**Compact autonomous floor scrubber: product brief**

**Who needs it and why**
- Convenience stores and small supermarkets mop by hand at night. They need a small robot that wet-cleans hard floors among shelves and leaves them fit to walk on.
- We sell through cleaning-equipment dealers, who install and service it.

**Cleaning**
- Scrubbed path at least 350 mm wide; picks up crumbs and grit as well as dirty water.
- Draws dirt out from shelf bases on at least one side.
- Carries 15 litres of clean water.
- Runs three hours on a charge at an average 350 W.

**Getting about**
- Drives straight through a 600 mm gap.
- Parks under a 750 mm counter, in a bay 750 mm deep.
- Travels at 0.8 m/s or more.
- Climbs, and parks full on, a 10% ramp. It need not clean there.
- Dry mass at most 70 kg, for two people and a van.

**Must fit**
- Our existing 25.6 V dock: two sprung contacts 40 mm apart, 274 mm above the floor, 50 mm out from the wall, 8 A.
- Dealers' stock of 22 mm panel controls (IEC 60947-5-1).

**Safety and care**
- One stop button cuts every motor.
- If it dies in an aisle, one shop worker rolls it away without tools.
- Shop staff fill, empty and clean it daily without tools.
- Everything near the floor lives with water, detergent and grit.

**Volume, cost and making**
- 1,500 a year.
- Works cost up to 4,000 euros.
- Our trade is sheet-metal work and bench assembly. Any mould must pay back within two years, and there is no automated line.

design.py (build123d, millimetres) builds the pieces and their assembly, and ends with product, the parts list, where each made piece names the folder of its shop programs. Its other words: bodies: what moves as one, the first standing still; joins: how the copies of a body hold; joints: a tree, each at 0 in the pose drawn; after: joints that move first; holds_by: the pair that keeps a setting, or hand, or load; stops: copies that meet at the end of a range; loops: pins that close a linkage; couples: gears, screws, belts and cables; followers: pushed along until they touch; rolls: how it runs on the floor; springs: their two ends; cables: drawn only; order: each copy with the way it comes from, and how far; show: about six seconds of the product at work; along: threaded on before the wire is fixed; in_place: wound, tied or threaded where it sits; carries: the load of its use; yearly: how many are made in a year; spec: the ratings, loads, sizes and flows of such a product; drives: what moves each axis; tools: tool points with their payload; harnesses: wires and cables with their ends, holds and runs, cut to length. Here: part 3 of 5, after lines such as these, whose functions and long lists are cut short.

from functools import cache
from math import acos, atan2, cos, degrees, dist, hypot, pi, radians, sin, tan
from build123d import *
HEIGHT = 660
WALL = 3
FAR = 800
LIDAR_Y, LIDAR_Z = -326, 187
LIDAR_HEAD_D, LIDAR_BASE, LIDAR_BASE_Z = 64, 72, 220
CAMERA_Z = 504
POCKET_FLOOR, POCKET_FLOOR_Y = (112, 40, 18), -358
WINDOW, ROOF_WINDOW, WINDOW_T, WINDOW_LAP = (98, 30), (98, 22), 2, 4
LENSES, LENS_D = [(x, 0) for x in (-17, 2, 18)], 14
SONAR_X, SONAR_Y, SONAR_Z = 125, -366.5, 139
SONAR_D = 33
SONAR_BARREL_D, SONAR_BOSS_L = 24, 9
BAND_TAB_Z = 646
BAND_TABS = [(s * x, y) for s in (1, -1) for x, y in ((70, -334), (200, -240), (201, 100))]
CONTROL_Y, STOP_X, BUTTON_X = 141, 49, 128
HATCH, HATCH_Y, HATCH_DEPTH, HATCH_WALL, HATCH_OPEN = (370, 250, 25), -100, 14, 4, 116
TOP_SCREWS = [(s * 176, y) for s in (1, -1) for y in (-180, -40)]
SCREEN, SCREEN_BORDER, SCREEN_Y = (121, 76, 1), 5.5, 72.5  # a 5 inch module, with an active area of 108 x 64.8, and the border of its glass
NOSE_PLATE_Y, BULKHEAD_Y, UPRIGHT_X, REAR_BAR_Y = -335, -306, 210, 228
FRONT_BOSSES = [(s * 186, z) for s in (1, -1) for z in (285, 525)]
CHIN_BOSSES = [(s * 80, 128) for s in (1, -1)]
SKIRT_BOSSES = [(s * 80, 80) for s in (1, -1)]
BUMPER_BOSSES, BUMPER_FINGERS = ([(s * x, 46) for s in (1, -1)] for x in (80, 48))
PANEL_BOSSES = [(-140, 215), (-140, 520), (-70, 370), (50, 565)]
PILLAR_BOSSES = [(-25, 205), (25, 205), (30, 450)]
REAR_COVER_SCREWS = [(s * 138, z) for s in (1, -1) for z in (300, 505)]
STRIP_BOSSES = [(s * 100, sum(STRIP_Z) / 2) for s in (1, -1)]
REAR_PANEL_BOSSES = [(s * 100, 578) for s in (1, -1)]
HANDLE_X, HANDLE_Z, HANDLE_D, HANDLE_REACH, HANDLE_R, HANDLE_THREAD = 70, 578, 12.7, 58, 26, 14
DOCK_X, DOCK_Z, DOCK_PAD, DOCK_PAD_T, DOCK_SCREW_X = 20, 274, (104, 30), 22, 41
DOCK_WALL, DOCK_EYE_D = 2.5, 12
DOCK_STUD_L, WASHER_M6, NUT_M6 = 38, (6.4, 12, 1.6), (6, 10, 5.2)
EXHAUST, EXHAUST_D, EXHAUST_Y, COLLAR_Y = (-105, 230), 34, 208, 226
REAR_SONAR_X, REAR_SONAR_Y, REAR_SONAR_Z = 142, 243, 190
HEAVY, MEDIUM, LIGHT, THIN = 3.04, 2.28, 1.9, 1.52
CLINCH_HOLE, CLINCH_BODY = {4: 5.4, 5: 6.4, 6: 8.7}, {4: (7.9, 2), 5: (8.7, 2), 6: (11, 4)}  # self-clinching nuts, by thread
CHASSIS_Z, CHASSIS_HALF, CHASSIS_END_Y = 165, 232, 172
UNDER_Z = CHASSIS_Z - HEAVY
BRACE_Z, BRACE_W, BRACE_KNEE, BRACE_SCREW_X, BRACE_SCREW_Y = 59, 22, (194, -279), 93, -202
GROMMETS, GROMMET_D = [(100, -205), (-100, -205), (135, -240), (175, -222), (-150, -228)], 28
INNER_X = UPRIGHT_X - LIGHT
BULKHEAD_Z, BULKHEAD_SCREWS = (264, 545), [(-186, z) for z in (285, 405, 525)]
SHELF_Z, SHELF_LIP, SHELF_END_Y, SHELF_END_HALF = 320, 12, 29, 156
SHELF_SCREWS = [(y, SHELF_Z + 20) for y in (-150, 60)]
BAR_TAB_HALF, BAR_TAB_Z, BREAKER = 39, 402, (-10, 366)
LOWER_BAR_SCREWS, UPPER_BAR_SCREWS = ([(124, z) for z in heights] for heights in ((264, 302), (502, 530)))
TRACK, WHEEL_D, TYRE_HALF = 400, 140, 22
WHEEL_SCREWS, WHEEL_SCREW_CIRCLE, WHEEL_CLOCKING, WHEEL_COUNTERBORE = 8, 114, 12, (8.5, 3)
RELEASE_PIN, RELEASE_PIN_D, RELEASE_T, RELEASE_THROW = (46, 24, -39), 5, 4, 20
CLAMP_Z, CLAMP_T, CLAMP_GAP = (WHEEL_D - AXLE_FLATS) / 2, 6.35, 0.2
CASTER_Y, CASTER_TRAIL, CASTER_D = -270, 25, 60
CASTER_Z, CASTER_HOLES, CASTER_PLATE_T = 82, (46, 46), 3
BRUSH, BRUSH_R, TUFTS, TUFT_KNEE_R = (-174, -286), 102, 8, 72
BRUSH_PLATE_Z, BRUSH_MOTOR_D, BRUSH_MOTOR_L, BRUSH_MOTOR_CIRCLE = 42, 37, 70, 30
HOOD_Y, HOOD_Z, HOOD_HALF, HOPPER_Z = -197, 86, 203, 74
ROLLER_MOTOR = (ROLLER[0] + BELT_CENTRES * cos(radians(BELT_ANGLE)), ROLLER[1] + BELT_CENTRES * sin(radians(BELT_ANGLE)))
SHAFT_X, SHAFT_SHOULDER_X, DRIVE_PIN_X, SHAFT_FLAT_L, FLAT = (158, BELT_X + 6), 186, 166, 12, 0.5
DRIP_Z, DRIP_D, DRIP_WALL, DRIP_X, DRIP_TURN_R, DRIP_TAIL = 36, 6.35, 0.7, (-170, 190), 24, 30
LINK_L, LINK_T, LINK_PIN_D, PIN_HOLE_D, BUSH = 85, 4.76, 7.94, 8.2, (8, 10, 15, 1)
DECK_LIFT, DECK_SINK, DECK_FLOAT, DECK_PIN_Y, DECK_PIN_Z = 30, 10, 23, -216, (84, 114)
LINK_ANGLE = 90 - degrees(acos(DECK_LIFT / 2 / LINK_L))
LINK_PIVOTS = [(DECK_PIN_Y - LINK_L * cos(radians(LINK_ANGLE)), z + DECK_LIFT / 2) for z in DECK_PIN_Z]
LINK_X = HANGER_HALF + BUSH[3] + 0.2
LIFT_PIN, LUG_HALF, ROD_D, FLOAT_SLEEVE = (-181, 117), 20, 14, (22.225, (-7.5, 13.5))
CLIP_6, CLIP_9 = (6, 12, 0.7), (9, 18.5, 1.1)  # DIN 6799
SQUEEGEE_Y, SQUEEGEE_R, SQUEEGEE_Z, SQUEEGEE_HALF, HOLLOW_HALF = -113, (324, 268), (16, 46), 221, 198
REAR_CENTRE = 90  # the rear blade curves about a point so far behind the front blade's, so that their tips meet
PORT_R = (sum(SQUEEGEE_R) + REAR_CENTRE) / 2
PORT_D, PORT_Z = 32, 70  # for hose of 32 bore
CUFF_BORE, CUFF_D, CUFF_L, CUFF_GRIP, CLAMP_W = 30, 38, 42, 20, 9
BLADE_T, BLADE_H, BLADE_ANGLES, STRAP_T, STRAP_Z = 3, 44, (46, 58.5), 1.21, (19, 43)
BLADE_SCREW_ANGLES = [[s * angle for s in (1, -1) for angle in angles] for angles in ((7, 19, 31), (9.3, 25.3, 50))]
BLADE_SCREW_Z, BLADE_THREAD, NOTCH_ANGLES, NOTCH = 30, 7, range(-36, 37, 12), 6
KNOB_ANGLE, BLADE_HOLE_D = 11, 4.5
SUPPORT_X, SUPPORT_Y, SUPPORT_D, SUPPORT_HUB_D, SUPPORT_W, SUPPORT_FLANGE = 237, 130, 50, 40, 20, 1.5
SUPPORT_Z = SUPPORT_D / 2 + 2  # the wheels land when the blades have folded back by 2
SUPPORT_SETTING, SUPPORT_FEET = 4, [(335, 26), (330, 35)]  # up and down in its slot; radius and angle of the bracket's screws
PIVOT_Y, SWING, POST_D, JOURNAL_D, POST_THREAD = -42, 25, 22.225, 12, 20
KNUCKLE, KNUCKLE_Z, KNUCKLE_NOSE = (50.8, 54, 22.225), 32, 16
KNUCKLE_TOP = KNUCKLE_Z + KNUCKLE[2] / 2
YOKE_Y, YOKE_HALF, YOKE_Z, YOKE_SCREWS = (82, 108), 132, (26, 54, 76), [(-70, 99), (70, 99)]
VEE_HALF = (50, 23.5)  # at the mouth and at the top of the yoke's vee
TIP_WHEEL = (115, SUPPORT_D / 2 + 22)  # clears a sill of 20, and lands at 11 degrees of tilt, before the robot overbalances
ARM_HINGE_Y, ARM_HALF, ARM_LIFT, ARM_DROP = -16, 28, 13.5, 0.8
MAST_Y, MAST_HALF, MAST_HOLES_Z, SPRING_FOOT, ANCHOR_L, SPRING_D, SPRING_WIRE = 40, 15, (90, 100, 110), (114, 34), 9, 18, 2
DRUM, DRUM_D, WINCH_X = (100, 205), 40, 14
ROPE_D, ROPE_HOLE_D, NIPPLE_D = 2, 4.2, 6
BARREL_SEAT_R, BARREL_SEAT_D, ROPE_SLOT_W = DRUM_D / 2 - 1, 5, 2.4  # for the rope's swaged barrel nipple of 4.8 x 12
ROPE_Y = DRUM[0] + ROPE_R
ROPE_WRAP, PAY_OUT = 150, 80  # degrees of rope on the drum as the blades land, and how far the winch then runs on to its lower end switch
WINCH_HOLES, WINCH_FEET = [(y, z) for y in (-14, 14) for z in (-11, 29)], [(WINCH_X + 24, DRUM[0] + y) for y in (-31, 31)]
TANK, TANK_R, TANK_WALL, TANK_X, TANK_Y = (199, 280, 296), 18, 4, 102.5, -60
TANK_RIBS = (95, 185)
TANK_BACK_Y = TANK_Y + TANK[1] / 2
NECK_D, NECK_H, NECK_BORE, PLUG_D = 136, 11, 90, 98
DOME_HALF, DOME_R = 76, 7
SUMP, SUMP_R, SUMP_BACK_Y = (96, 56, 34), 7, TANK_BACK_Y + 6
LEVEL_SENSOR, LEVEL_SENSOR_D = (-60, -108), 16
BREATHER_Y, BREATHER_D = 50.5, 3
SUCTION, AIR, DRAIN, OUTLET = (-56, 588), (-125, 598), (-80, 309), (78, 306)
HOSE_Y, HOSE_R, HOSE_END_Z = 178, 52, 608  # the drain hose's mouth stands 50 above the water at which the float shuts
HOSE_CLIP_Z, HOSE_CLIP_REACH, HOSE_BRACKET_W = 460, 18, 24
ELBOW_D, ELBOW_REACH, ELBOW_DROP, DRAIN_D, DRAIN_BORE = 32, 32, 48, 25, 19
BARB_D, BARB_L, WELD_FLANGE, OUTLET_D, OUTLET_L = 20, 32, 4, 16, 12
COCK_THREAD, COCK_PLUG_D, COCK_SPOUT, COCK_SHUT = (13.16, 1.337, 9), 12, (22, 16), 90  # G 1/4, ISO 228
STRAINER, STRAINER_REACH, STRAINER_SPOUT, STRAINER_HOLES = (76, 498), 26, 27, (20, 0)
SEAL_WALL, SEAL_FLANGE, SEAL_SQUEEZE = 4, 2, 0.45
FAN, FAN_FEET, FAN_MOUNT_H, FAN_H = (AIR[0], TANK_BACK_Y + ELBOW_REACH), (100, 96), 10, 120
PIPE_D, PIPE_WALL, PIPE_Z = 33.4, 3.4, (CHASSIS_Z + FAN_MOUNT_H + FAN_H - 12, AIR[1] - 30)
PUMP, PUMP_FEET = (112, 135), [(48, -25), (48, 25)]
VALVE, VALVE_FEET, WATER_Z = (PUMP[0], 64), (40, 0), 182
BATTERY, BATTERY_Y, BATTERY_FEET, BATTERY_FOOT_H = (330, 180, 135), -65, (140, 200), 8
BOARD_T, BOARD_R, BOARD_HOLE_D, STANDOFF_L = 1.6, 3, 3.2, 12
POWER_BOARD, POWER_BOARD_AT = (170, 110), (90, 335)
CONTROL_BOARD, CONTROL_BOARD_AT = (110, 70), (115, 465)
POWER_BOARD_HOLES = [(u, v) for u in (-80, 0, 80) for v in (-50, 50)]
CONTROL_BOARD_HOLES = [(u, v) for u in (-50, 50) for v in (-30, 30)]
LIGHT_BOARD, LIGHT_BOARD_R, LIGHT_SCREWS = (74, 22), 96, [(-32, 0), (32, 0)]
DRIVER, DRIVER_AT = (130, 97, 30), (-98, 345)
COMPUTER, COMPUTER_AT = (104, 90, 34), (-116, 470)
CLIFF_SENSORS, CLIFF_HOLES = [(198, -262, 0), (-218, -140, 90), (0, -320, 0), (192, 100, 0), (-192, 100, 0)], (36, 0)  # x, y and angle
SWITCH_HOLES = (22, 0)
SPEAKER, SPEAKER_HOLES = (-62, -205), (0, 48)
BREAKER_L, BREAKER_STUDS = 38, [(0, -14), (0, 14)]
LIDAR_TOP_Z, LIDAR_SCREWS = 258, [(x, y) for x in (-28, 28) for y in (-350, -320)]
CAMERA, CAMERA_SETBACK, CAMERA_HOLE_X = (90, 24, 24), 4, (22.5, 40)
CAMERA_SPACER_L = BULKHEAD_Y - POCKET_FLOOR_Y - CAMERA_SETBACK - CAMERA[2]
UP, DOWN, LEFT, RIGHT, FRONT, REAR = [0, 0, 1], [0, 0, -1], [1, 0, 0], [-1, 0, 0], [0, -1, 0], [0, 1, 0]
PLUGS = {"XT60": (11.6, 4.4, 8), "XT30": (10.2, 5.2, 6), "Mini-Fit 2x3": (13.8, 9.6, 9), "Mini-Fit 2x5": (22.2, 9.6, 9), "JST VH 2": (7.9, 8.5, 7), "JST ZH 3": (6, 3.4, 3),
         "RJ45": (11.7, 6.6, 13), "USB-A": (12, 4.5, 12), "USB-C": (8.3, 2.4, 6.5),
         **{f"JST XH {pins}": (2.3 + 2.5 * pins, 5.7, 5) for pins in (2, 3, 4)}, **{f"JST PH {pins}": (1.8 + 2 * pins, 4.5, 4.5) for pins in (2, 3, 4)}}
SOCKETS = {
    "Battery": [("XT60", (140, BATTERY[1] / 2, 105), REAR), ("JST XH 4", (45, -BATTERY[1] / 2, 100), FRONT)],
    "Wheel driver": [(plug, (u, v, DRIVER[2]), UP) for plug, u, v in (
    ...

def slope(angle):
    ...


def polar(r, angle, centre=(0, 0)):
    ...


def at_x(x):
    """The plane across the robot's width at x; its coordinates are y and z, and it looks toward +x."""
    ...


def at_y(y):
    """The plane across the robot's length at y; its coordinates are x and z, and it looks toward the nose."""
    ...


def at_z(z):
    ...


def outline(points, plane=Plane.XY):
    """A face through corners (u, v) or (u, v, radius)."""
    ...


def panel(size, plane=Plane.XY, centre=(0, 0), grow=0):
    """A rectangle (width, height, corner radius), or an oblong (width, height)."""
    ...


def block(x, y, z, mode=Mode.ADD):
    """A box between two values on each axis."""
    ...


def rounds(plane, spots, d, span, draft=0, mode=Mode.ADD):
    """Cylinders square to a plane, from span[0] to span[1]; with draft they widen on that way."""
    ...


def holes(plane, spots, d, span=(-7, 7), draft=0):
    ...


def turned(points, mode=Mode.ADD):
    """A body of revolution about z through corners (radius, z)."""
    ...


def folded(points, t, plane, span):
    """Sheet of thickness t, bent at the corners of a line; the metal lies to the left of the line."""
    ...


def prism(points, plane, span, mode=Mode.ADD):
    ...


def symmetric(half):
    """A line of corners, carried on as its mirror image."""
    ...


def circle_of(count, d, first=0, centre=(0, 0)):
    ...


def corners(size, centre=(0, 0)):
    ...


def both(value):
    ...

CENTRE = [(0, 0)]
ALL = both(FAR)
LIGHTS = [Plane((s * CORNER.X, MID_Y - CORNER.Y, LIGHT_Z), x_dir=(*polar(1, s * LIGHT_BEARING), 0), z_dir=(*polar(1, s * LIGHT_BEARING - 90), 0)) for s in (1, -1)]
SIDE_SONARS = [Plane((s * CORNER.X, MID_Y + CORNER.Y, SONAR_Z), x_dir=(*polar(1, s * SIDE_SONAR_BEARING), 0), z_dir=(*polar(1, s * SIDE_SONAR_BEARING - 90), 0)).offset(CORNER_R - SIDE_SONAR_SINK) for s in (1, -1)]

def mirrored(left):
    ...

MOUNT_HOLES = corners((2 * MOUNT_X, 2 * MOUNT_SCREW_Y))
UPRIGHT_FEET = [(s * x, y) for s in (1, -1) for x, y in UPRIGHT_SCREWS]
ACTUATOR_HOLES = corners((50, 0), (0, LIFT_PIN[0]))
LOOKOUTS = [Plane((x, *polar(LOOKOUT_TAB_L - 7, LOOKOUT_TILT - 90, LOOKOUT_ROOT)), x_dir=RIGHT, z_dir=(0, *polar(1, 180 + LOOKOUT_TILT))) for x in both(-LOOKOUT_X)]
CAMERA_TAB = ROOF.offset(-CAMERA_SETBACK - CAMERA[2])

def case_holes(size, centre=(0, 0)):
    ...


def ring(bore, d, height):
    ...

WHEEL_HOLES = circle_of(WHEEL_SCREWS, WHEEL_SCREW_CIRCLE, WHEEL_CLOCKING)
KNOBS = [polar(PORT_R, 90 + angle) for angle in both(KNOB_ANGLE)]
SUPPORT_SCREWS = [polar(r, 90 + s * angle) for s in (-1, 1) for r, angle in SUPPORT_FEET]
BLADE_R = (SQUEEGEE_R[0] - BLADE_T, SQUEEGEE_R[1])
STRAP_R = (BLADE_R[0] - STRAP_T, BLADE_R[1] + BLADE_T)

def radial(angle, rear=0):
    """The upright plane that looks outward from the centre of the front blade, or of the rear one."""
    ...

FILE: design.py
def curved_strip(rear, radii, t, span):
    """A blade or a strap, of the front or of the rear."""
    r, half_angle = radii[rear], BLADE_ANGLES[rear]
    start = Plane((0, rear * REAR_CENTRE, 0), x_dir=(*polar(1, 90 - half_angle), 0), z_dir=(*polar(1, -half_angle), 0))
    revolve(outline([(r, span[0]), (r + t, span[0]), (r + t, span[1]), (r, span[1])], start), Axis(start.origin, UP), 2 * half_angle)
    for angle in BLADE_SCREW_ANGLES[rear]:
        holes(radial(angle, rear).offset(r), [(0, BLADE_SCREW_Z)], BLADE_HOLE_D)


def make_front_blade():
    """Its notches let water and air into the channel."""
    with BuildPart() as part:
        curved_strip(0, BLADE_R, BLADE_T, (0, BLADE_H))
        with Locations([radial(angle).offset(BLADE_R[0]) for angle in NOTCH_ANGLES]):
            Box(NOTCH, 2 * NOTCH, 4 * BLADE_T, mode=Mode.SUBTRACT)
    return part.part


def make_rear_blade():
    with BuildPart() as part:
        curved_strip(1, BLADE_R, BLADE_T, (0, BLADE_H))
    return part.part


def make_front_strap():
    with BuildPart() as part:
        curved_strip(0, STRAP_R, STRAP_T, STRAP_Z)
    return part.part


def make_rear_strap():
    with BuildPart() as part:
        curved_strip(1, STRAP_R, STRAP_T, STRAP_Z)
    return part.part


@cache
def make_support_bracket_left():
    """A nut clamps the support wheel's screw in its slot, which sets how far the blades fold back."""
    y, top, (inner, outer) = SUPPORT_Y - SQUEEGEE_Y, SQUEEGEE_Z[1] + MEDIUM, SUPPORT_SCREWS[:2]
    with BuildPart() as part:
        folded([(SUPPORT_X, SUPPORT_Z - 12), (SUPPORT_X, top), (SUPPORT_X - 10, top)], MEDIUM, at_y(y), both(11))
        prism([(SUPPORT_X - 10, y - 11), (SUPPORT_X - 24, y - 11, 10), (outer[0] - 5, outer[1] - 7, 40), (inner[0] - 11, inner[1] - 4, 4), (inner[0] - 3, inner[1] + 11, 4),
               (outer[0] + 6, outer[1] + 8, 40), (SUPPORT_X - 16, y + 11, 6), (SUPPORT_X - 10, y + 11)], at_z(top), (-MEDIUM, 0))
        holes(at_z(top), [inner, outer], 4.5)
        with BuildSketch(at_x(SUPPORT_X)), Locations((y, SUPPORT_Z)):
            SlotCenterToCenter(2 * SUPPORT_SETTING, 6.2, rotation=90)
        extrude(amount=-MEDIUM, mode=Mode.SUBTRACT)
    return part.part


def make_support_bracket_right():
    return mirrored(make_support_bracket_left())


def make_support_hub():
    """Two flanges keep its tyre on."""
    r, rim, far = SUPPORT_HUB_D / 2, SUPPORT_HUB_D / 2 + SUPPORT_FLANGE, SUPPORT_W - SUPPORT_FLANGE
    with BuildPart() as part:
        turned([(4.05, 0), (rim - 0.5, 0), (rim, 0.5), (rim, SUPPORT_FLANGE), (r, SUPPORT_FLANGE), (r, far), (rim, far), (rim, SUPPORT_W - 0.5), (rim - 0.5, SUPPORT_W),
                (7.5, SUPPORT_W), (7.5, 15.6), (4.05, 15.6)])
    return part.part


def make_support_tyre():
    r = (SUPPORT_HUB_D - 1) / 2  # stretched onto the hub
    near, far = SUPPORT_FLANGE, SUPPORT_W - SUPPORT_FLANGE
    with BuildPart() as part:
        turned([(r, near), (SUPPORT_D / 2, near, 3), (SUPPORT_D / 2, far, 3), (r, far)])
    return part.part


def make_squeegee_arm():
    """A channel with a cross head. Its slots for the hand knobs and the port are open to the rear, so that a snagged squeegee pulls out"""
    top, front, rear, centre = SQUEEGEE_Z[1] + MEDIUM, ARM_HINGE_Y - 10, 186, Plane((0, SQUEEGEE_Y, SQUEEGEE_Z[1]))
    with BuildPart() as part:
        folded(symmetric([(ARM_HALF, 22), (ARM_HALF, top)]), MEDIUM, Plane.XZ, (-rear, -front))
        prism(symmetric([(ARM_HALF - 8, rear - 5), (ARM_HALF - 8, rear + 4, 1.5), (40, rear + 4, 10), (82, 204, 8), (82, 234, 6)]), at_z(top), (-MEDIUM, 0))
        block(ALL, (front, ARM_HINGE_Y), (KNUCKLE_Z + 10, top), Mode.SUBTRACT)
        holes(Plane.YZ, [(ARM_HINGE_Y, KNUCKLE_Z)], PIN_HOLE_D, ALL)
        holes(at_z(top), [(0, ROPE_Y)], ROPE_HOLE_D)  # the slack rope slides through it, slanted by the swing
        with BuildSketch(centre):
            for spots, width in (([(0, PORT_R)], PORT_D + 1), (KNOBS, 6.6)):
                with Locations([(x, y + 20) for x, y in spots]):
                    SlotCenterToCenter(40, width, rotation=90)
        extrude(amount=MEDIUM, mode=Mode.SUBTRACT)
    return part.part


def make_spring_mast():
    """The two springs pull it outward, back and down: they centre the squeegee, and press its blades with 16 to 25 N, by the hole"""
    foot = SQUEEGEE_Z[1] + MEDIUM
    with BuildPart() as part:
        folded([(MAST_Y - 28, foot), (MAST_Y, foot), (MAST_Y, MAST_HOLES_Z[-1] + 7)], HEAVY, Plane.YZ, both(MAST_HALF))
        holes(at_y(MAST_Y), [(x, z) for x in both(MAST_HALF - 6) for z in MAST_HOLES_Z], 4.5)
    return part.part


def make_pivot_post():
    r, journal, groove = POST_D / 2, JOURNAL_D / 2 - 0.04, KNUCKLE_TOP - KNUCKLE[2] - 0.1
    with BuildPart() as part:
        turned([(0, groove - 4), (journal - 0.8, groove - 4), (journal, groove - 3.2), (journal, groove - 1.3), (CLIP_9[0] / 2, groove - 1.3), (CLIP_9[0] / 2, groove), (journal, groove), (journal, KNUCKLE_TOP + 0.1),
                (r - 0.5, KNUCKLE_TOP + 0.1), (r, KNUCKLE_TOP + 0.6), (r, UNDER_Z - 0.5), (r - 0.5, UNDER_Z), (5, UNDER_Z), (5, UNDER_Z - POST_THREAD), (4.25, UNDER_Z - POST_THREAD),
                (4.25, UNDER_Z - POST_THREAD - 5), (0, UNDER_Z - POST_THREAD - 5 - 4.25 * slope(20))])
    return part.part


def make_knuckle():
    with BuildPart() as part:
        block(both(KNUCKLE[0] / 2), (-KNUCKLE_NOSE, KNUCKLE[1] - KNUCKLE_NOSE), both(KNUCKLE[2] / 2))
        with Locations((0, 0, KNUCKLE[2] / 2)):
            CounterSinkHole(JOURNAL_D / 2, JOURNAL_D / 2 + 0.6, counter_sink_angle=90)
        holes(Plane.YZ, [(ARM_HINGE_Y - PIVOT_Y, 0)], 7.9, ALL)
    return part.part


def make_swing_yoke():
    """Its legs stop the squeegee's arm and anchor its springs, and its vee centres the rising arm; two wheels on the legs catch the robot when it tips back"""
    (front, rear), (foot, shoulder, arch), (y, z) = YOKE_Y, YOKE_Z, TIP_WHEEL
    half, neck, cheek = ARM_HALF / cos(radians(SWING)) + (front + HEAVY - PIVOT_Y) * slope(SWING), YOKE_HALF - 10, UNDER_Z - 12
    with BuildPart() as part:
        folded(symmetric([(-YOKE_HALF, y + 12), (-YOKE_HALF, front)]), HEAVY, Plane.XY, (foot, cheek))
        for near, far in ((z + 12, cheek), (z - 12, foot)):
            prism([(y + 12, near), (rear, far), (y + 12, far)], Plane.YZ, ALL, Mode.SUBTRACT)
        folded([(rear, UNDER_Z), (front, UNDER_Z), (front, cheek)], HEAVY, Plane.YZ, both(neck))
        prism(symmetric([(half, foot), (half, shoulder, 4), (VEE_HALF[0], shoulder, 10), (VEE_HALF[1], arch, 4)]), at_y(front), (-HEAVY, 0), Mode.SUBTRACT)
        holes(at_z(UNDER_Z), YOKE_SCREWS, 5.5)
        holes(at_y(front), [(x, SPRING_FOOT[1]) for x in both(SPRING_FOOT[0])], 4)
        holes(Plane.YZ, [TIP_WHEEL], 6.2, ALL)
    return part.part


def spring_ends(side):
    """Where a spring is hooked on its anchor and in the mast."""
    return (side * SPRING_FOOT[0], YOKE_Y[0] - ANCHOR_L, SPRING_FOOT[1]), (side * (MAST_HALF - 6), MAST_Y, MAST_HOLES_Z[1])


def make_centring_spring():
    return ring(SPRING_D - 2 * SPRING_WIRE, SPRING_D, dist(*spring_ends(1)))


def make_winch_bracket():
    with BuildPart() as part:
        folded([(WINCH_X, DRUM[1] + 40), (WINCH_X, CHASSIS_Z), (WINCH_X + 36, CHASSIS_Z)], MEDIUM, at_y(DRUM[0]), both(40))
        holes(at_z(CHASSIS_Z), WINCH_FEET, 5.5)
        holes(at_x(WINCH_X), [DRUM], 14.3)
        holes(at_x(WINCH_X), [(DRUM[0] + y, DRUM[1] + z) for y, z in WINCH_HOLES], 4.5)
    return part.part


def make_rope_drum():
    """The rope's barrel nipple slides into the hole through its rim from the free side, while the rope passes a slot in that flange"""
    r = DRUM_D / 2
    with BuildPart() as part:
        turned([(radius, z) for z, radius in symmetric([(6, 4), (6, r + 2.5), (5.5, r + 3), (2.5, r + 3), (2.5, r)])])
        holes(Plane.XZ, CENTRE, 3, (-r, 0))
        holes(Plane.XZ, CENTRE, 3.4, (-r, -12))
        holes(Plane.XY, [polar(BARREL_SEAT_R, ROPE_WRAP)], BARREL_SEAT_D, ALL)
        with Locations(Rot(0, 0, ROPE_WRAP)):
            block((BARREL_SEAT_R, FAR), both(ROPE_SLOT_W / 2), (-FAR, 0), Mode.SUBTRACT)
    return part.part


# ======================================================================== Tanks
def tank_body(inset):
    """A tank, filled in, with two waists that stiffen its walls, a raised neck, and a sump that it empties from."""
    width, length, height = TANK
    with BuildPart() as part:
        block(both(width / 2 - inset), both(length / 2 - inset), (inset, height - inset))
        fillet(part.edges(), TANK_R - inset)
        for z in TANK_RIBS:
            block(ALL, ALL, (z - 20, z + 20), Mode.SUBTRACT)
            loft([panel((width, length, TANK_R), at_z(z + up), grow=-inset - depth) for up, depth in ((-20, 0), (-6, 4), (6, 4), (20, 0))], ruled=True)
        for bulge in (tank_neck(inset), tank_sump(inset)):
            add(bulge)
            fillet(part.edges(Select.NEW), 2 + inset)
    return part.part


def tank_neck(inset):
    """It runs on to the back wall as an air dome, which holds the recovery tank's inlet and float valve above 12 litres of water"""
    r = NECK_D / 2 - inset
    with BuildPart() as part:
        block(both(DOME_HALF - inset), (-r, TANK[1] / 2 - inset), (TANK[2] - TANK_R - 5, TANK[2] + NECK_H - inset))
        fillet(part.edges().filter_by(Axis.Z).group_by(Axis.Y)[0], r)
        fillet(part.edges().group_by(Axis.Z)[-1] + part.edges().filter_by(Axis.Z).group_by(Axis.Y)[-1], DOME_R - inset)
    return part.part


def tank_sump(inset):
    (width, length, depth), back = SUMP, SUMP_BACK_Y - TANK_Y
    with BuildPart() as part:
        block(both(width / 2 - inset), (back - length + inset, back - inset), (inset - depth, TANK_R + 2 * SUMP_R - inset))
        fillet(part.edges(), SUMP_R - inset)
    return part.part


def tank_ports(side):
    """(x, y, z, diameter) of the holes in the back of a tank and of its sump."""
    ports = [(OUTLET, OUTLET_D)] if side > 0 else [(SUCTION, ELBOW_D + 2 * SEAL_WALL), (AIR, ELBOW_D + 2 * SEAL_WALL), (DRAIN, BARB_D)]
    return [(x - side * TANK_X, (TANK_BACK_Y if z > SHELF_Z else SUMP_BACK_Y) - TANK_Y, z - SHELF_Z, d) for (x, z), d in ports]


def tank(side):
    with BuildPart() as part:
        add(tank_body(0))
        add(tank_body(TANK_WALL), mode=Mode.SUBTRACT)
        holes(at_z(TANK[2] + NECK_H), CENTRE, NECK_BORE)
        holes(at_z(TANK[2]), [(side * LEVEL_SENSOR[0], LEVEL_SENSOR[1])], LEVEL_SENSOR_D + 2 * SEAL_WALL)
        holes(at_z(TANK[2] + NECK_H), [(0, BREATHER_Y)], BREATHER_D, (-TANK_WALL - 1, 0))  # beside the plug: the clean tank breathes by it, and the recovery tank sucks the basin dry
        for x, y, z, d in tank_ports(side):
            holes(at_y(y), [(x, z)], d)
    return part.part


def make_clean_tank():
    return tank(1)


def make_recovery_tank():
    return tank(-1)


def make_tank_plug():
    """A rubber lid whose bead snaps under the neck; it seals against the fan's suction."""
    r = NECK_BORE / 2 + 0.5
    with BuildPart() as part:
        turned([(0, -10), (r - 2, -10), (r + 0.6, -6), (r, -TANK_WALL - 0.5), (r, 0), (PLUG_D / 2, 0), (PLUG_D / 2, 4, 1.5), (r - 4, 4, 1.5), (r - 4, -6, 1.5), (5, -6, 1.5), (5, 12, 2), (0, 12)])
    return part.part


def make_air_pipe():
    return ring(PIPE_D - 2 * PIPE_WALL, PIPE_D, PIPE_Z[1] - PIPE_Z[0])


# ======================================================================== Boards
def bare_board(size, spots):
    with BuildPart() as part:
        extrude(panel((*size, BOARD_R)), BOARD_T)
        holes(Plane.XY, spots, BOARD_HOLE_D)
    return part.part


def make_power_board():
    return bare_board(POWER_BOARD, POWER_BOARD_HOLES)


def make_control_board():
    return bare_board(CONTROL_BOARD, CONTROL_BOARD_HOLES)


def make_light_board():
    return bare_board(LIGHT_BOARD, LIGHT_SCREWS)


# ======================================================================== Bought units
def socket_plane(mouth, out):
    return Plane(mouth, x_dir=REAR if out[0] else LEFT, z_dir=out)


def sockets(unit):
    for plug, mouth, out in SOCKETS.get(unit, ()):
        width, height, depth = PLUGS[plug]
        with Locations(socket_plane(mouth, out)):
            Box(width + 0.3, height + 0.3, 2 * depth, mode=Mode.SUBTRACT)


def motor_case(unit, d, length, pilot_d, shaft_d, spots, thread):
    """A round motor behind its mounting face, z = 0."""
    with BuildPart() as part:
        turned([(0, -length), (d / 2 - 1, -length, 2), (d / 2 - 1, -length / 3), (d / 2, -length / 3), (d / 2, 0), (pilot_d / 2, 0), (pilot_d / 2, 2), (shaft_d / 2 + 0.03, 2), (shaft_d / 2 + 0.03, -15), (0, -15)])
        holes(Plane.XY, spots, thread, (-8, 0))
        sockets(unit)
    return part.part


def motor_shaft(d, length):
    with BuildPart() as part:
        rounds(Plane.XY, CENTRE, d, (-15, length))
        chamfer(part.edges().sort_by(Axis.Z)[-1], 0.4)
        block(both(d), (d / 2 - FLAT, d), (4, length), Mode.SUBTRACT)
    return part.part


def make_winch_motor():
    with BuildPart() as part:
        extrude(panel((40, 58, 5), centre=(0, 9)), -30)
        rounds(Plane.XZ, [(0, -16)], 31, (-95, -38))
        rounds(Plane.XY, CENTRE, 14, (0, 2))
        holes(Plane.XY, CENTRE, 8.06, (-15, 2))
        holes(Plane.XY, WINCH_HOLES, 4, (-8, 0))
        sockets("Winch motor")
    return part.part


def make_rope_nipple():
    with BuildPart() as part:
        Sphere(NIPPLE_D / 2)
        holes(Plane.XY, CENTRE, ROPE_D)
    return part.part


def make_actuator():
    with BuildPart() as part:
        extrude(panel((64, 34, 8)), 5)
        turned([(0, 0), (15, 0), (15, 72), (17, 74), (17, 128, 2), (0, 128)])
        holes(Plane.XY, CENTRE, ROD_D + 0.06, (0, 35 + DECK_LIFT))
        holes(Plane((0, -LIFT_PIN[0], 0)), ACTUATOR_HOLES, 5.5)
    return part.part


def make_actuator_rod():
    """The foot of its long eye raises the lift pin. Run down, it leaves the deck to float, and to press the roller with its own 45 N."""
    with BuildPart() as part:
        rounds(Plane.XY, CENTRE, ROD_D, (-7.5, CHASSIS_Z + 35 - LIFT_PIN[1]))
        with BuildSketch(Plane.YZ), Locations((0, DECK_FLOAT / 2)):
            SlotCenterToCenter(DECK_FLOAT, LINK_PIN_D + 0.08, rotation=90)
        extrude(amount=ROD_D, both=True, mode=Mode.SUBTRACT)
    return part.part


def make_caster_plate():
    with BuildPart() as part:
        extrude(panel((62, 62, 7)), -CASTER_PLATE_T)
        rounds(Plane.XY, CENTRE, 42, (-8, 0))
        rounds(Plane.XY, CENTRE, 12, (-17, 0))
        holes(Plane.XY, corners(CASTER_HOLES), 6.6)
    return part.part


def make_caster_fork():
    axle = CASTER_D / 2 - CASTER_Z
    with BuildPart() as part:
        prism([(-14, -12), (CASTER_TRAIL - 8, axle - 8, 6), (CASTER_TRAIL + 9, axle - 8, 6), (CASTER_TRAIL + 4, -26, 10), (14, -12)], Plane.YZ, both(15.5))
        block(both(12.5), ALL, (-FAR, -17), Mode.SUBTRACT)
        rounds(Plane.XY, CENTRE, 44, (-17, -8.1))
        rounds(Plane.YZ, [(CASTER_TRAIL, axle)], 8, both(17))
        holes(Plane.XY, CENTRE, 12.06, (-17, 0))
    return part.part


def make_caster_wheel():
    with BuildPart() as part:
        turned([(r, z, *blend) for z, r, *blend in symmetric([(12.3, 4.03), (12.3, 9), (8, 11), (8, 20), (11, 22), (11, CASTER_D / 2, 5)])])
    return part.part


def make_lidar():
    """Its scanning head hangs beneath its base."""
    base, tip, r = LIDAR_BASE_Z - LIDAR_TOP_Z, LIDAR_Z - LIDAR_TOP_Z, LIDAR_HEAD_D / 2
    with BuildPart() as part:
        extrude(panel((LIDAR_BASE, LIDAR_BASE, 7)), base)
        turned([(0, base), (r, base), (r, base - 4), (r - 1, base - 5), (r - 3, tip, 4), (0, tip)])
        holes(Plane((0, -LIDAR_Y, 0)), LIDAR_SCREWS, 3, (-8, 0))
        sockets("Lidar")
    return part.part


def make_depth_camera():
    """It looks along z from its back, z = 0."""
    with BuildPart() as part:
        extrude(panel((*CAMERA[:2], 8)), CAMERA[2])
        holes(at_z(CAMERA[2]), [(-30, 0), *LENSES], 10, both(1.5))
        holes(Plane.XY, [(s * x, 0) for x in CAMERA_HOLE_X for s in (1, -1)], 3, (0, 8))
        sockets("Depth camera")
    return part.part


def make_lens_glass():
    with BuildPart() as part:
        rounds(Plane.XY, CENTRE, LENS_D, (0, WINDOW_T))
        chamfer(part.edges().sort_by(Axis.Z)[-1], 0.4)
    return part.part


def make_ultrasonic_sensor():
    """Its two sockets are wired alike, so that a second sensor can share its line; the nearer echo comes first."""
    r, barrel = SONAR_D / 2, SONAR_BARREL_D / 2
    with BuildPart() as part:
        turned([(0, -22), (barrel - 1, -22), (barrel, -20), (barrel, 0), (r, 0), (r, 2.5), (r - 3, 5.5, 1.5), (9, 5.5), (8.5, 5), (8, 5.5), (0, 5.5)])
        sockets("Ultrasonic sensor")
    return part.part


def make_cliff_sensor():
    with BuildPart() as part:
        extrude(panel((44, 10)), 2)
        block(both(14), both(6), (0, 13))
        holes(at_z(13), corners((14, 0)), 8, both(1))
        holes(Plane.XY, corners(CLIFF_HOLES), 3.4)
        sockets("Cliff sensor")
    return part.part


def make_bumper_switch():
    """A light barrier that the bumper's finger breaks."""
    with BuildPart() as part:
        extrude(panel((30, 12, 3)), 2)
        block(both(7.5), both(4), (0, 15))
        block(both(3.2), both(4), (6, 15), Mode.SUBTRACT)
        block(both(4), both(2.4), (-4, 0))
        holes(Plane.XY, corners(SWITCH_HOLES), 3.4)
        sockets("Bumper sensor")
    return part.part


def panel_switch(unit, head):
    """A control for a 22 mm panel hole; the panel's face is z = 0."""
    depth = -SOCKETS[unit][0][1][2]
    with BuildPart() as part:
        turned([(0, -depth), (10, -depth), (10, -14), (11, -14), (11, 0), *head])
        sockets(unit)
    return part.part


def make_stop_button():
    return panel_switch("Stop button", [(15, 0), (15, 5), (11, 8), (11, 9), (16, 9), (18, 12), (18, 19, 3), (0, 19)])


def make_mode_knob():
    return panel_switch("Mode knob", [(23, 0), (23, 6), (22, 7), (23, 8), (23, 13), (24.5, 14), (24.5, 19, 2), (0, 19)])


def make_push_button():
    return panel_switch("Push button", [(12.5, 0), (12.5, 1), (10, 3), (0, 3)])


def make_breaker():
    """Its bushing goes through a panel, z = 0; its two studs are on its back."""
    with BuildPart() as part:
        extrude(panel((20, 50, 2)), -BREAKER_L)
        turned([(0, 0), (6, 0), (6, 7), (2, 7), (3, 15, 2), (0, 15)])
        rounds(at_z(-BREAKER_L), BREAKER_STUDS, 10, (-2, 0))
    return part.part


def make_dock_eye():
    """It finds the dock's two infrared beams."""
    r = DOCK_EYE_D / 2
    with BuildPart() as part:
        turned([(0, -24), (r, -24), (r, 0), (r + 2, 0), (r + 2, 2, 1), (0, 2)])
        sockets("Dock eye")
    return part.part


def finned_case(unit, size):
    width, height, depth = size
    with BuildPart() as part:
        extrude(panel((width + 20, height, 3)), 2)
        extrude(panel((width, height, 3)), depth)
        with Locations((0, 0, depth)), GridLocations(8, 0, int(width / 8) - 1, 1):
            Box(4, height - 48, 12, mode=Mode.SUBTRACT)
        holes(Plane.XY, case_holes(size), 4.5)
        sockets(unit)
    return part.part


def make_touchscreen():
    with BuildPart() as part:
        extrude(panel(SCREEN, grow=SCREEN_BORDER), 1)
        extrude(panel(SCREEN), -10)
        sockets("Touchscreen")
    return part.part


def make_speaker():
    with BuildPart() as part:
        extrude(panel((12, 58, 5)), 2)
        turned([(17, 0), (20, 0), (20, 5), (12, 11), (12, 18), (0, 18), (0, 6)])
        holes(Plane.XY, corners(SPEAKER_HOLES), 3.4)
    return part.part


def make_battery():
    with BuildPart() as part:
        extrude(panel((*BATTERY[:2], 10), at_z(BATTERY_FOOT_H)), BATTERY[2])
        fillet(part.edges().group_by(Axis.Z)[-1], 5)
        for x in both(BATTERY_FEET[0] / 2):
            extrude(panel((26, BATTERY_FEET[1] + 18, 6), centre=(x, 0)), BATTERY_FOOT_H)
        holes(Plane.XY, corners(BATTERY_FEET), 6.6, (0, BATTERY_FOOT_H))
        rounds(at_y(BATTERY[1] / 2), [(105, 100)], 22, (0, -6))  # the cap of its fuse
        sockets("Battery")
    return part.part


def make_suction_fan():
    """Motor below, impeller above, a rubber cuff at the inlet, and a muffler with a hose spigot on the outlet."""
    outlet, end = [(EXHAUST[0] - FAN[0], EXHAUST[1] - CHASSIS_Z - FAN_MOUNT_H)], FAN[1] - EXHAUST_Y
    with BuildPart() as part:
        extrude(panel((FAN_FEET[0] + 16, FAN_FEET[1] + 16, 8)), 3)
        turned([(0, 0), (44, 0), (44, 46), (60, 50), (60, 94, 8), (22, 100), (22, FAN_H), (PIPE_D / 2 + 1, FAN_H), (PIPE_D / 2 - 0.02, FAN_H - 2), (PIPE_D / 2 - 0.02, FAN_H - 12), (13, FAN_H - 12), (13, 60), (0, 60)])
        rounds(Plane.XZ, outlet, 44, (end + 15, -30))
        rounds(Plane.XZ, outlet, EXHAUST_D, (end, -30))
        holes(Plane.XZ, outlet, 28, (end, 0))
        holes(Plane.XY, corners(FAN_FEET), 5.5)
        sockets("Suction fan")
    return part.part


def make_exhaust_boot():
    """A rubber sleeve, stretched over the fan's spigot; the rear cover's collar slides into its other end."""
    return ring(EXHAUST_D - 2, EXHAUST_D + 6, 45)


def make_fan_mount():
    with BuildPart() as part:
        turned([(0, -6), (2.5, -6), (2.5, 0), (7.5, 0), (7.5, FAN_MOUNT_H), (2.5, FAN_MOUNT_H), (2.5, 3), (0, 3)])
    return part.part


def tank_seal(d):
    """It is squeezed between a fitting of diameter d and the hole in the tank's wall, behind which its barb springs out."""
    bore, r = d / 2 - SEAL_SQUEEZE, d / 2 + SEAL_WALL + SEAL_SQUEEZE
    with BuildPart() as part:
        turned([(bore, -7.5), (r - 1.5, -7.5), (r + 0.8, -TANK_WALL - 1), (r, -TANK_WALL - 0.5), (r, 0), (r + 1.5, 0), (r + 1.5, SEAL_FLANGE), (bore, SEAL_FLANGE)])
    return part.part


def tank_elbow(end):
    """It is pushed through a tank's back, y = 0, in a rubber seal, and turns down; end is the section of its lower leg."""
    with BuildPart() as leg:
        turned([(0, 20), (20, 20, 8), (20, -20), *end, (13, 13), (0, 13)])
    with BuildPart() as part:
        rounds(Plane.XZ, CENTRE, ELBOW_D, (14 - ELBOW_REACH, 20))
        rounds(Plane.XZ, CENTRE, ELBOW_D + 6, (-ELBOW_REACH, -SEAL_FLANGE))
        add(leg.part.moved(Pos(0, ELBOW_REACH)))
        holes(Plane.XZ, CENTRE, 25, (-ELBOW_REACH, 20))
        add(ring(ELBOW_D - 1, ELBOW_D + 1, 3).moved(at_y(-12).location), mode=Mode.SUBTRACT)
        holes(Plane.XY, [(0, ELBOW_REACH)], 26, (-30, 13))
    return part.part


def make_suction_elbow():
    """Its spigot has a bead for the hose's cuff."""
    r = PORT_D / 2
    return tank_elbow([(r, -20), (r, 4 - ELBOW_DROP), (r + 0.5, 3 - ELBOW_DROP), (r - 1, -ELBOW_DROP), (13, -ELBOW_DROP)])


def make_air_elbow():
    return tank_elbow([(20, -ELBOW_DROP), (PIPE_D / 2 + 0.05, -ELBOW_DROP), (PIPE_D / 2 + 0.05, -30), (13, -30)])

def make_float_valve():
    """A ball in a screened cage; it shuts the fan's inlet when the tank is full."""
    with BuildPart() as part:
        turned([(0, -75), (24, -75, 4), (24, 22, 4), (0, 22), (0, 18), (20, 18), (20, -20), (13, -20), (13, -24), (21, -24), (21, -72), (0, -72)])
        with Locations((0, 0, -54.5)):
            Sphere(18)
        with Locations((0, 0, -46)), PolarLocations(23, 8):
            Box(8, 9, 36, mode=Mode.SUBTRACT)
        rounds(Plane.XZ, CENTRE, ELBOW_D + 6, (-38, -14))
        holes(Plane.XZ, CENTRE, ELBOW_D + 0.04, (-38, -26))
        add(ring(ELBOW_D - 0.9, ELBOW_D + 1, 2.8).moved(at_y(33.9).location))  # snaps into the elbow's groove
        holes(Plane.XZ, CENTRE, 25, (-38, 0))
    return part.part


def make_hose_cuff():
    """The suction hose screws into its wide end; the other is stretched over a spigot."""
    bore, r = CUFF_BORE / 2, CUFF_D / 2
    with BuildPart() as part:
        turned([(bore + 1, 0), (r, 0), (r, CUFF_GRIP), (r + 2, CUFF_GRIP + 4), (r + 2, CUFF_L, 1), (bore, CUFF_L), (bore, 2)])
    return part.part


def hose_clamp(d, wing=False):
    """A worm-drive band, drawn up 0.2 into a hose of diameter d."""
    worm = [(d / 2 + 3.5, 0)]
    with BuildPart() as part:
        rounds(Plane.XY, CENTRE, d + 1, both(CLAMP_W / 2))
        rounds(Plane.YZ, worm, 8, both(8))
        prism(circle_of(6, 8, centre=worm[0]), Plane.YZ, (8, 13))
        if wing:
            extrude(panel((12, 18, 4), at_y(worm[0][0]), (18, 0)), 1, both=True)
        holes(Plane.XY, CENTRE, d - 0.4)
    return part.part


def make_drain_barb():
    """Its flange is spin-welded to the sump's wall, z = 0."""
    r, bore = BARB_D / 2, BARB_D / 2 - 2.5
    with BuildPart() as part:
        turned([(bore, -TANK_WALL), (r - 0.1, -TANK_WALL), (r - 0.1, 0), (r + 6, 0), (r + 6, WELD_FLANGE), (r, WELD_FLANGE), (r, BARB_L - 7), (r + 0.6, BARB_L - 7), (r - 1, BARB_L), (bore, BARB_L)])
    return part.part


def make_drain_hose():
    """As it is stowed, from the sump's back wall, y = 0, up to its cap. Laid out through the service door it hangs over a floor drain."""
    y, end = HOSE_Y - SUMP_BACK_Y, HOSE_END_Z - DRAIN[1]
    with BuildPart() as part:
        with BuildLine():
            FilletPolyline((0, WELD_FLANGE, 0), (0, y, 0), (0, y, end), radius=HOSE_R)
        with BuildSketch(at_y(WELD_FLANGE)):
            Circle(DRAIN_D / 2)
            Circle(DRAIN_BORE / 2, mode=Mode.SUBTRACT)
        sweep()
        rounds(at_z(end), [(0, y)], 32, (-6, 20))
    return part.part


def make_hose_clip():
    """A snap clip with a threaded insert in its foot, z = 0."""
    with BuildPart() as part:
        block(both(7), both(7), (0, 6))
        rounds(Plane.XZ, [(0, HOSE_CLIP_REACH)], DRAIN_D + 4, both(7))
        holes(Plane.XZ, [(0, HOSE_CLIP_REACH)], DRAIN_D - 0.6)
        block(both(DRAIN_D / 2 - 1.2), ALL, (HOSE_CLIP_REACH, FAR), Mode.SUBTRACT)
        holes(Plane.XY, CENTRE, 4)
    return part.part


def make_outlet_boss():
    """Its flange is spin-welded to the sump's wall, z = 0, and the stop cock screws into it."""
    r, thread = OUTLET_D / 2, COCK_THREAD[0] / 2
    with BuildPart() as part:
        turned([(4.5, -TANK_WALL), (r - 0.1, -TANK_WALL), (r - 0.1, 0), (r + 5, 0), (r + 5, WELD_FLANGE), (r + 3, WELD_FLANGE), (r + 3, OUTLET_L), (thread, OUTLET_L), (thread, 2), (4.5, 2)])
    return part.part


def cock_ports():
    """In along the axis, and out at the side."""
    reach, z = COCK_SPOUT
    holes(Plane.XY, CENTRE, 6, (-COCK_THREAD[2], z + 3))
    holes(Plane.XZ, [(0, z)], 4, (-reach, 0))


def make_stop_cock():
    """An angle cock on the clean tank's outlet; it is shut before the strainer is opened."""
    (thread, _, length), (reach, z) = COCK_THREAD, COCK_SPOUT
    with BuildPart() as part:
        turned([(0, -length), (thread / 2, -length), (thread / 2, 5), (10, 5), (10, z + 11, 1), (0, z + 11)])
        prism(circle_of(6, 17 / cos(pi / 6)), Plane.XY, (0, 5))
        rounds(Plane.XZ, [(0, z)], 12, (-reach, 0))
        holes(Plane.XY, CENTRE, COCK_PLUG_D + 0.02, (z - 7, z + 11))
        cock_ports()
    return part.part


def make_cock_plug():
    """Its wing stands along the spout when it is open."""
    z = COCK_SPOUT[1]
    with BuildPart() as part:
        rounds(Plane.XY, CENTRE, COCK_PLUG_D, (z - 7, z + 18))
        extrude(panel((6, 36, 2.5), at_z(z + 13)), 14)
        cock_ports()
    return part.part


def make_strainer():
    """The solution filter, on its foot, z = 0. Its bowl hangs in the service door's opening, and screws off without the hoses."""
    axis = [(0, STRAINER_REACH)]
    with BuildPart() as part:
        for d, span in ((42, (-12, 12)), (36, (12, 48))):
            rounds(Plane.XZ, axis, d, span)
        extrude(panel((STRAINER_HOLES[0] + 12, 14, 3)), STRAINER_REACH)
        rounds(Plane.YZ, axis, 12, both(STRAINER_SPOUT))
        holes(Plane.XZ, axis, 30, (-8, 44))
        holes(Plane.YZ, axis, 4, both(STRAINER_SPOUT))
        holes(Plane.XY, corners(STRAINER_HOLES), 4, (0, 7))
    return part.part


def make_level_sensor():
    with BuildPart() as part:
        turned([(0, -280), (7, -280), (7, -255), (4, -255), (4, -10), (LEVEL_SENSOR_D / 2, -8), (LEVEL_SENSOR_D / 2, SEAL_FLANGE), (12, SEAL_FLANGE), (12, 8), (0, 8)])
        sockets("Level sensor")
    return part.part


def make_pump():
    with BuildPart() as part:
        extrude(panel((40, 40, 6)), 44)
        rounds(Plane.YZ, [(0, 22)], 36, (18, 84))
        extrude(panel((24, 62, 5), centre=(PUMP_FEET[0][0], 0)), 4)
        block((18, 60), both(10), (0, 8))
        rounds(Plane.XY, CENTRE, 12, (44, 56))
        rounds(Plane.XZ, [(0, WATER_Z - CHASSIS_Z)], 12, (18, 26))
        holes(Plane.XY, PUMP_FEET, 4.5, (0, 4))
        sockets("Pump")
    return part.part


def make_water_valve():
    with BuildPart() as part:
        extrude(panel((52, 20, 4)), 4)
        extrude(panel((24, 24, 3)), 26)
        rounds(Plane.XY, CENTRE, 26, (26, 58))
        rounds(Plane.XY, CENTRE, 12, (-12, 0))
        rounds(Plane.XZ, [(0, WATER_Z - CHASSIS_Z)], 12, (-18, 0))
        holes(Plane.XY, corners(VALVE_FEET), 4.5)
        sockets("Water valve")
    return part.part


def make_hose_coupling():
    grip = (DRIP_D - 0.1) / 2  # its collet and O-ring squeeze the tube
    with BuildPart() as part:
        turned([(grip, -12), (6, -12, 1), (6, 14, 1), (2, 14), (2, 0), (grip, 0)])
    return part.part


def make_grommet():
    r = GROMMET_D / 2
    with BuildPart() as part:
        turned([(r - 2.5, 2, 1), (r + 2, 2, 1), (r + 2, 0), (r, 0), (r, -HEAVY), (r + 1, -HEAVY), (r, -HEAVY - 2), (r - 2.5, -HEAVY - 2, 1)])
    return part.part


def hand_screw(d, length, knob_d, height, lobes):
    with BuildPart() as part:
        turned([(0, -length), (d / 2, -length), (d / 2, 0), (d + 1, 0), (d + 1, height / 2), (knob_d / 2, height / 2), (knob_d / 2, height, 2), (0, height)])
        holes(Plane.XY, circle_of(lobes, knob_d * 1.1), knob_d * 1.8 / lobes, (0, height))
    return part.part


def make_spring_anchor():
    """A hexagon stud with a neck for a spring's hook."""
    with BuildPart() as part:
        turned([(0, -5), (2, -5), (2, ANCHOR_L + 1.5), (3.5, ANCHOR_L + 1.5), (3.5, ANCHOR_L + 3), (0, ANCHOR_L + 3)])
        prism(circle_of(6, 8 / cos(pi / 6)), Plane.XY, (0, ANCHOR_L - 1.5))
    return part.part


def make_bush():
    bore, d, flange_d, flange = BUSH
    with BuildPart() as part:
        turned([(bore / 2, -flange), (flange_d / 2, -flange), (flange_d / 2, 0), (d / 2 + 0.02, 0), (d / 2 + 0.02, LINK_T - 0.5), (d / 2 - 0.3, LINK_T), (bore / 2, LINK_T)])
    return part.part


# ======================================================================== Standard parts
def hex_socket(af, top, depth):
    extrude(outline(circle_of(6, af / cos(pi / 6)), at_z(top)), -depth, dir=(0, 0, 1), mode=Mode.SUBTRACT)


def button_screw(d, length):
    """ISO 7380"""
    head, key = {3: (5.7, 2), 4: (7.6, 2.5), 5: (9.5, 3), 6: (10.5, 4), 8: (14, 5), 10: (17.5, 6)}[d]
    high = 0.55 * d
    with BuildPart() as part:
        turned([(0, -length), (0.39 * d, -length), (d / 2, 0.11 * d - length), (d / 2, 0), (head / 2, 0), (head / 2, 0.15 * high), (0.45 * head, 0.42 * high), (0.35 * head, 0.74 * high), (0.62 * key, high), (0, high)])
        hex_socket(key, high, 0.6 * high)
    return part.part


def tapping_screw(d, length):
    with BuildPart() as part:
        turned([(0, -length), (0.1 * d, -length), (d / 2, 0.8 * d - length), (d / 2, 0), (0.95 * d, 0), (0.95 * d, 0.48 * d), (0.63 * d, 0.83 * d), (0, 0.83 * d)])
        with Locations((0, 0, 0.83 * d)), PolarLocations(0, 2, angular_range=180):
            Box(d, 0.2 * d, 0.9 * d, mode=Mode.SUBTRACT)
    return part.part


def set_screw(d, length):
    with BuildPart() as part:
        turned([(0, -length), (0.35 * d, -length), (d / 2, 0.15 * d - length), (d / 2, 0), (0, 0)])
        hex_socket(d / 2, 0, d / 2)
    return part.part


def nut(d, af, height):
    with BuildPart() as part:
        prism(circle_of(6, af / cos(pi / 6)), Plane.XY, (0, height))
        holes(Plane.XY, CENTRE, d, (0, height))
    return part.part


def clinch_nut(d):
    body_d, height = CLINCH_BODY[d]
    with BuildPart() as part:
        turned([(d / 2, -0.9), (CLINCH_HOLE[d] / 2, -0.9), (CLINCH_HOLE[d] / 2, 0), (body_d / 2, 0), (body_d / 2, height), (d / 2, height)])
    return part.part


def make_shoulder_screw():
    with BuildPart() as part:
        turned([(0, -9.5), (3, -9.5), (3, 0), (4, 0), (4, 16), (6.5, 16), (6.5, 21.5, 0.6), (0, 21.5)])
        hex_socket(4, 21.5, 3)
    return part.part


def dowel(d, length):
    with BuildPart() as part:
        rounds(Plane.XY, CENTRE, d, (0, length))
        chamfer(part.edges().filter_by(GeomType.CIRCLE), 0.1 * d)
    return part.part


def e_clip(groove, d, t):
    with BuildPart() as part:
        add(ring(groove, d, t))
        prism([(0, -0.42 * groove), (d, -0.48 * groove), (d, 0.48 * groove), (0, 0.42 * groove)], Plane.XY, (0, t), Mode.SUBTRACT)
    return part.part


def bearing_ring(size, outer):
    bore, d, width = size
    between = bore + 0.32 * (d - bore)
    with BuildPart() as part:
        add(ring(between + 0.1, d, width) if outer else ring(bore, between, width))
        chamfer(part.edges().filter_by(GeomType.CIRCLE), 0.3)
    return part.part


def ball(d):
    with BuildPart() as part:
        Sphere(d / 2)
    return part.part


def o_ring(bore, cord):
    with BuildPart() as part:
        Torus((bore + cord) / 2, cord / 2)
    return part.part


# ======================================================================== Places
FLIP = Rot(180, 0, 0)


def seats(plane, spots=CENTRE, flip=False):
    """Places on a plane, with z along its normal or against it."""
    place = plane.location if isinstance(plane, Plane) else plane
    return [place * Pos(u, v) * (FLIP if flip else Pos()) for u, v in spots]


def both_sides(x, spots, inward=False):
    """Places at the same y and z on the left and on the right, with z pointing out."""
    return seats(at_x(x), spots, inward) + seats(at_x(-x), spots, not inward)


def facing_rear(x, y, z):
    return Plane((x, y, z), x_dir=(-1, 0, 0), z_dir=(0, 1, 0)).location


def small_wheels(out, inward=False):
    """Places on the axes of the two support wheels and the two tip wheels, from the outer or the inner face of the sheet that carries them."""
    return [place for x, t, spot in ((SUPPORT_X, MEDIUM, (SUPPORT_Y, SUPPORT_Z)), (YOKE_HALF, HEAVY, TIP_WHEEL)) for place in both_sides(x + out - t * inward, [spot], inward)]


HOME, TOP = Pos(), at_z(CHASSIS_Z)
WHEELS = [Plane((s * TRACK / 2, 0, WHEEL_D / 2), x_dir=(0, s, 0), z_dir=(s, 0, 0)).location for s in (1, -1)]
SQUEEGEE = Pos(0, SQUEEGEE_Y)
TANKS = [Pos(s * TANK_X, TANK_Y, SHELF_Z) for s in (1, -1)]
BRUSH_MOTOR_AT = Pos(*BRUSH, BRUSH_PLATE_Z + HEAVY) * Rot(0, 180, 0)
ROLLER_MOTOR_AT = seats(at_x(HOOD_HALF), [ROLLER_MOTOR])[0]
WINCH_AT = seats(at_x(WINCH_X + MEDIUM), [DRUM])[0] * Rot(0, 180, 0)
LINKS = [seat * Rot(0, 0, -LINK_ANGLE) for seat in seats(at_x(LINK_X), LINK_PIVOTS) + seats(at_x(-LINK_X - LINK_T), LINK_PIVOTS)]
DRIP_Y = HOOD_Y - DRIP_D / 2
DRIP_INLET = (DRIP_X[0] + DRIP_TAIL, DRIP_Y, DRIP_Z + 2 * DRIP_TURN_R)
NOSE_BACK, BULKHEAD_BACK = at_y(NOSE_PLATE_Y + HEAVY), at_y(BULKHEAD_Y + LIGHT)
LOWER_BAR_FRONT, UPPER_BAR_FRONT = at_y(REAR_BAR_Y - LIGHT), at_y(REAR_BAR_Y - HEAVY)
CONTROLS = [(x, CONTROL_Y) for x in (STOP_X, -STOP_X, BUTTON_X, -BUTTON_X)]
DOCKS = [(x, DOCK_Z) for x in both(DOCK_X)]
SPRINGS = [Plane(foot, z_dir=Vector(head) - Vector(foot)).location for foot, head in map(spring_ends, (1, -1))]
BREAKER_AT, HOSE_CLIP_AT = facing_rear(BREAKER[0], REAR_BAR_Y - LIGHT, BREAKER[1]), facing_rear(DRAIN[0], HOSE_Y - HOSE_CLIP_REACH, HOSE_CLIP_Z)
BARB_AT, OUTLET_AT = (facing_rear(x, SUMP_BACK_Y, z) for x, z in (DRAIN, OUTLET))
COCK_AT, STRAINER_AT = OUTLET_AT * Pos(0, 0, OUTLET_L), seats(UPPER_BAR_FRONT, [STRAINER])[0]
CUFFS = [SQUEEGEE * Pos(0, PORT_R, PORT_Z - CUFF_GRIP), Pos(SUCTION[0], TANK_BACK_Y + ELBOW_REACH, SUCTION[1] - ELBOW_DROP + CUFF_GRIP) * Rot(0, 180, 0)]
BRAKE_LEVERS = [Pos(s * (TRACK / 2 + RELEASE_PIN[2]), RELEASE_PIN[0], WHEEL_D / 2 + RELEASE_PIN[1]) * Rot(0, turn, 0) for s, turn in ((1, 0), (-1, 180))]
WINDOW_AT = seats(at_y(POCKET_FLOOR_Y + 1), [(0, CAMERA_Z)])[0]
DOCK_RING_Y = REAR_BAR_Y - WASHER_M6[2] - NUT_M6[2]
UNITS = {
    "Battery": [Pos(0, BATTERY_Y, CHASSIS_Z)],
    "Wheel driver": [facing_rear(DRIVER_AT[0], BULKHEAD_Y + LIGHT, DRIVER_AT[1])],
    "Computer": [facing_rear(COMPUTER_AT[0], BULKHEAD_Y + LIGHT, COMPUTER_AT[1])],
    "Lidar": [Pos(0, LIDAR_Y, LIDAR_TOP_Z)],
    "Depth camera": seats(at_y(BULKHEAD_Y - CAMERA_SPACER_L), [(0, CAMERA_Z)]) + seats(CAMERA_TAB),
    "Touchscreen": [Pos(0, SCREEN_Y, HEIGHT - 1)],
    "Ultrasonic sensor": seats(at_y(SONAR_Y), [(x, SONAR_Z) for x in both(-SONAR_X)]) + seats(at_y(REAR_SONAR_Y), [(x, REAR_SONAR_Z) for x in both(-REAR_SONAR_X)], True)
    + [seat.location for seat in SIDE_SONARS],
    "Cliff sensor": [Pos(x, y, UNDER_Z) * Rot(0, 0, -angle) * FLIP for x, y, angle in CLIFF_SENSORS] + [lookout.location for lookout in LOOKOUTS],
    "Dock eye": [facing_rear(0, REAR_BAR_Y + DOCK_PAD_T, DOCK_Z)],
    "Bumper sensor": seats(at_y(NOSE_PLATE_Y), BUMPER_FINGERS),
    "Level sensor": [place * Pos(s * LEVEL_SENSOR[0], LEVEL_SENSOR[1], TANK[2]) for place, s in zip(TANKS, (1, -1))],
    "Stop button": seats(at_z(HEIGHT), CONTROLS[:1]),
    "Mode knob": seats(at_z(HEIGHT), CONTROLS[1:2]),
    "Push button": seats(at_z(HEIGHT), CONTROLS[2:]),
    "Suction fan": [Pos(*FAN, CHASSIS_Z + FAN_MOUNT_H)],
    "Brush motor": [BRUSH_MOTOR_AT],
    "Winch motor": [WINCH_AT],
    "Pump": [Pos(*PUMP, CHASSIS_Z)],
    "Water valve": [Pos(*VALVE, CHASSIS_Z)],
}

# What each set of fasteners holds: (piece, places)
FASTENERS = {
    **{f"{side} wheel": ("Screw M4x40", seats(wheel * Pos(0, 0, TYRE_HALF - WHEEL_COUNTERBORE[1]), WHEEL_HOLES)) for side, wheel in zip(("left", "right"), WHEELS)},
    "mounts": ("Screw M8x20", seats(TOP, MOUNT_HOLES)),
    "clamps": ("Screw M8x20", seats(at_z(CLAMP_Z - CLAMP_T), MOUNT_HOLES, True)),
    "braces": ("Screw M4x8", seats(at_y(NOSE_PLATE_Y), [(x, BRACE_Z) for x in both(BRACE_SCREW_X)]) + both_sides(CHASSIS_HALF, [(BRACE_SCREW_Y, BRACE_Z)])),
    "uprights": ("Screw M5x8", seats(TOP.offset(LIGHT), UPRIGHT_FEET)),
    "bulkhead": ("Screw M4x6", both_sides(UPRIGHT_X, BULKHEAD_SCREWS)),
    "shelf": ("Screw M4x6", both_sides(INNER_X - LIGHT, SHELF_SCREWS, True)),
    "lower bar": ("Screw M4x6", both_sides(UPRIGHT_X, LOWER_BAR_SCREWS)),
    "upper bar": ("Screw M4x8", both_sides(INNER_X - HEAVY, UPPER_BAR_SCREWS, True)),
    "front shell": ("Tapping screw 4.8x16", seats(BULKHEAD_BACK, FRONT_BOSSES, True)),
    "chin": ("Tapping screw 4.8x16", seats(NOSE_BACK, CHIN_BOSSES, True)),
    "front skirt": ("Tapping screw 4.8x16", seats(NOSE_BACK, SKIRT_BOSSES, True)),
    "side panels": ("Tapping screw 4.8x16", both_sides(INNER_X, PANEL_BOSSES, True)),
    "pillars": ("Tapping screw 4.8x16", both_sides(INNER_X, PILLAR_BOSSES, True)),
    "dock carrier": ("Tapping screw 4.8x16", seats(LOWER_BAR_FRONT, [(x, DOCK_Z) for x in both(DOCK_SCREW_X)])),
    "rear panels": ("Tapping screw 4.8x13", seats(UPPER_BAR_FRONT, STRIP_BOSSES + REAR_PANEL_BOSSES)),
    "bumper": ("Tapping screw 4.8x38", seats(NOSE_BACK.offset(-1), BUMPER_BOSSES, True)),
    "band": ("Tapping screw 3.5x13", seats(at_z(BAND_TAB_Z - WALL), BAND_TABS, True)),
    **{f"{side} light": ("Tapping screw 2.9x9.5", seats(light.offset(LIGHT_BOARD_R - BOARD_T), LIGHT_SCREWS, True)) for side, light in zip(("left", "right"), LIGHTS)},
    "handle": ("Screw M6x12", seats(UPPER_BAR_FRONT, [(x, HANDLE_Z) for x in both(HANDLE_X)])),
    **{f"rear cover, {row}": ("Screw M4x8", seats(at_y(REAR_BAR_Y + WALL), REAR_COVER_SCREWS[k::2], True)) for k, row in enumerate(("low", "high"))},
    "top": ("Screw M4x8", seats(at_z(HEIGHT - HATCH_DEPTH), TOP_SCREWS)),
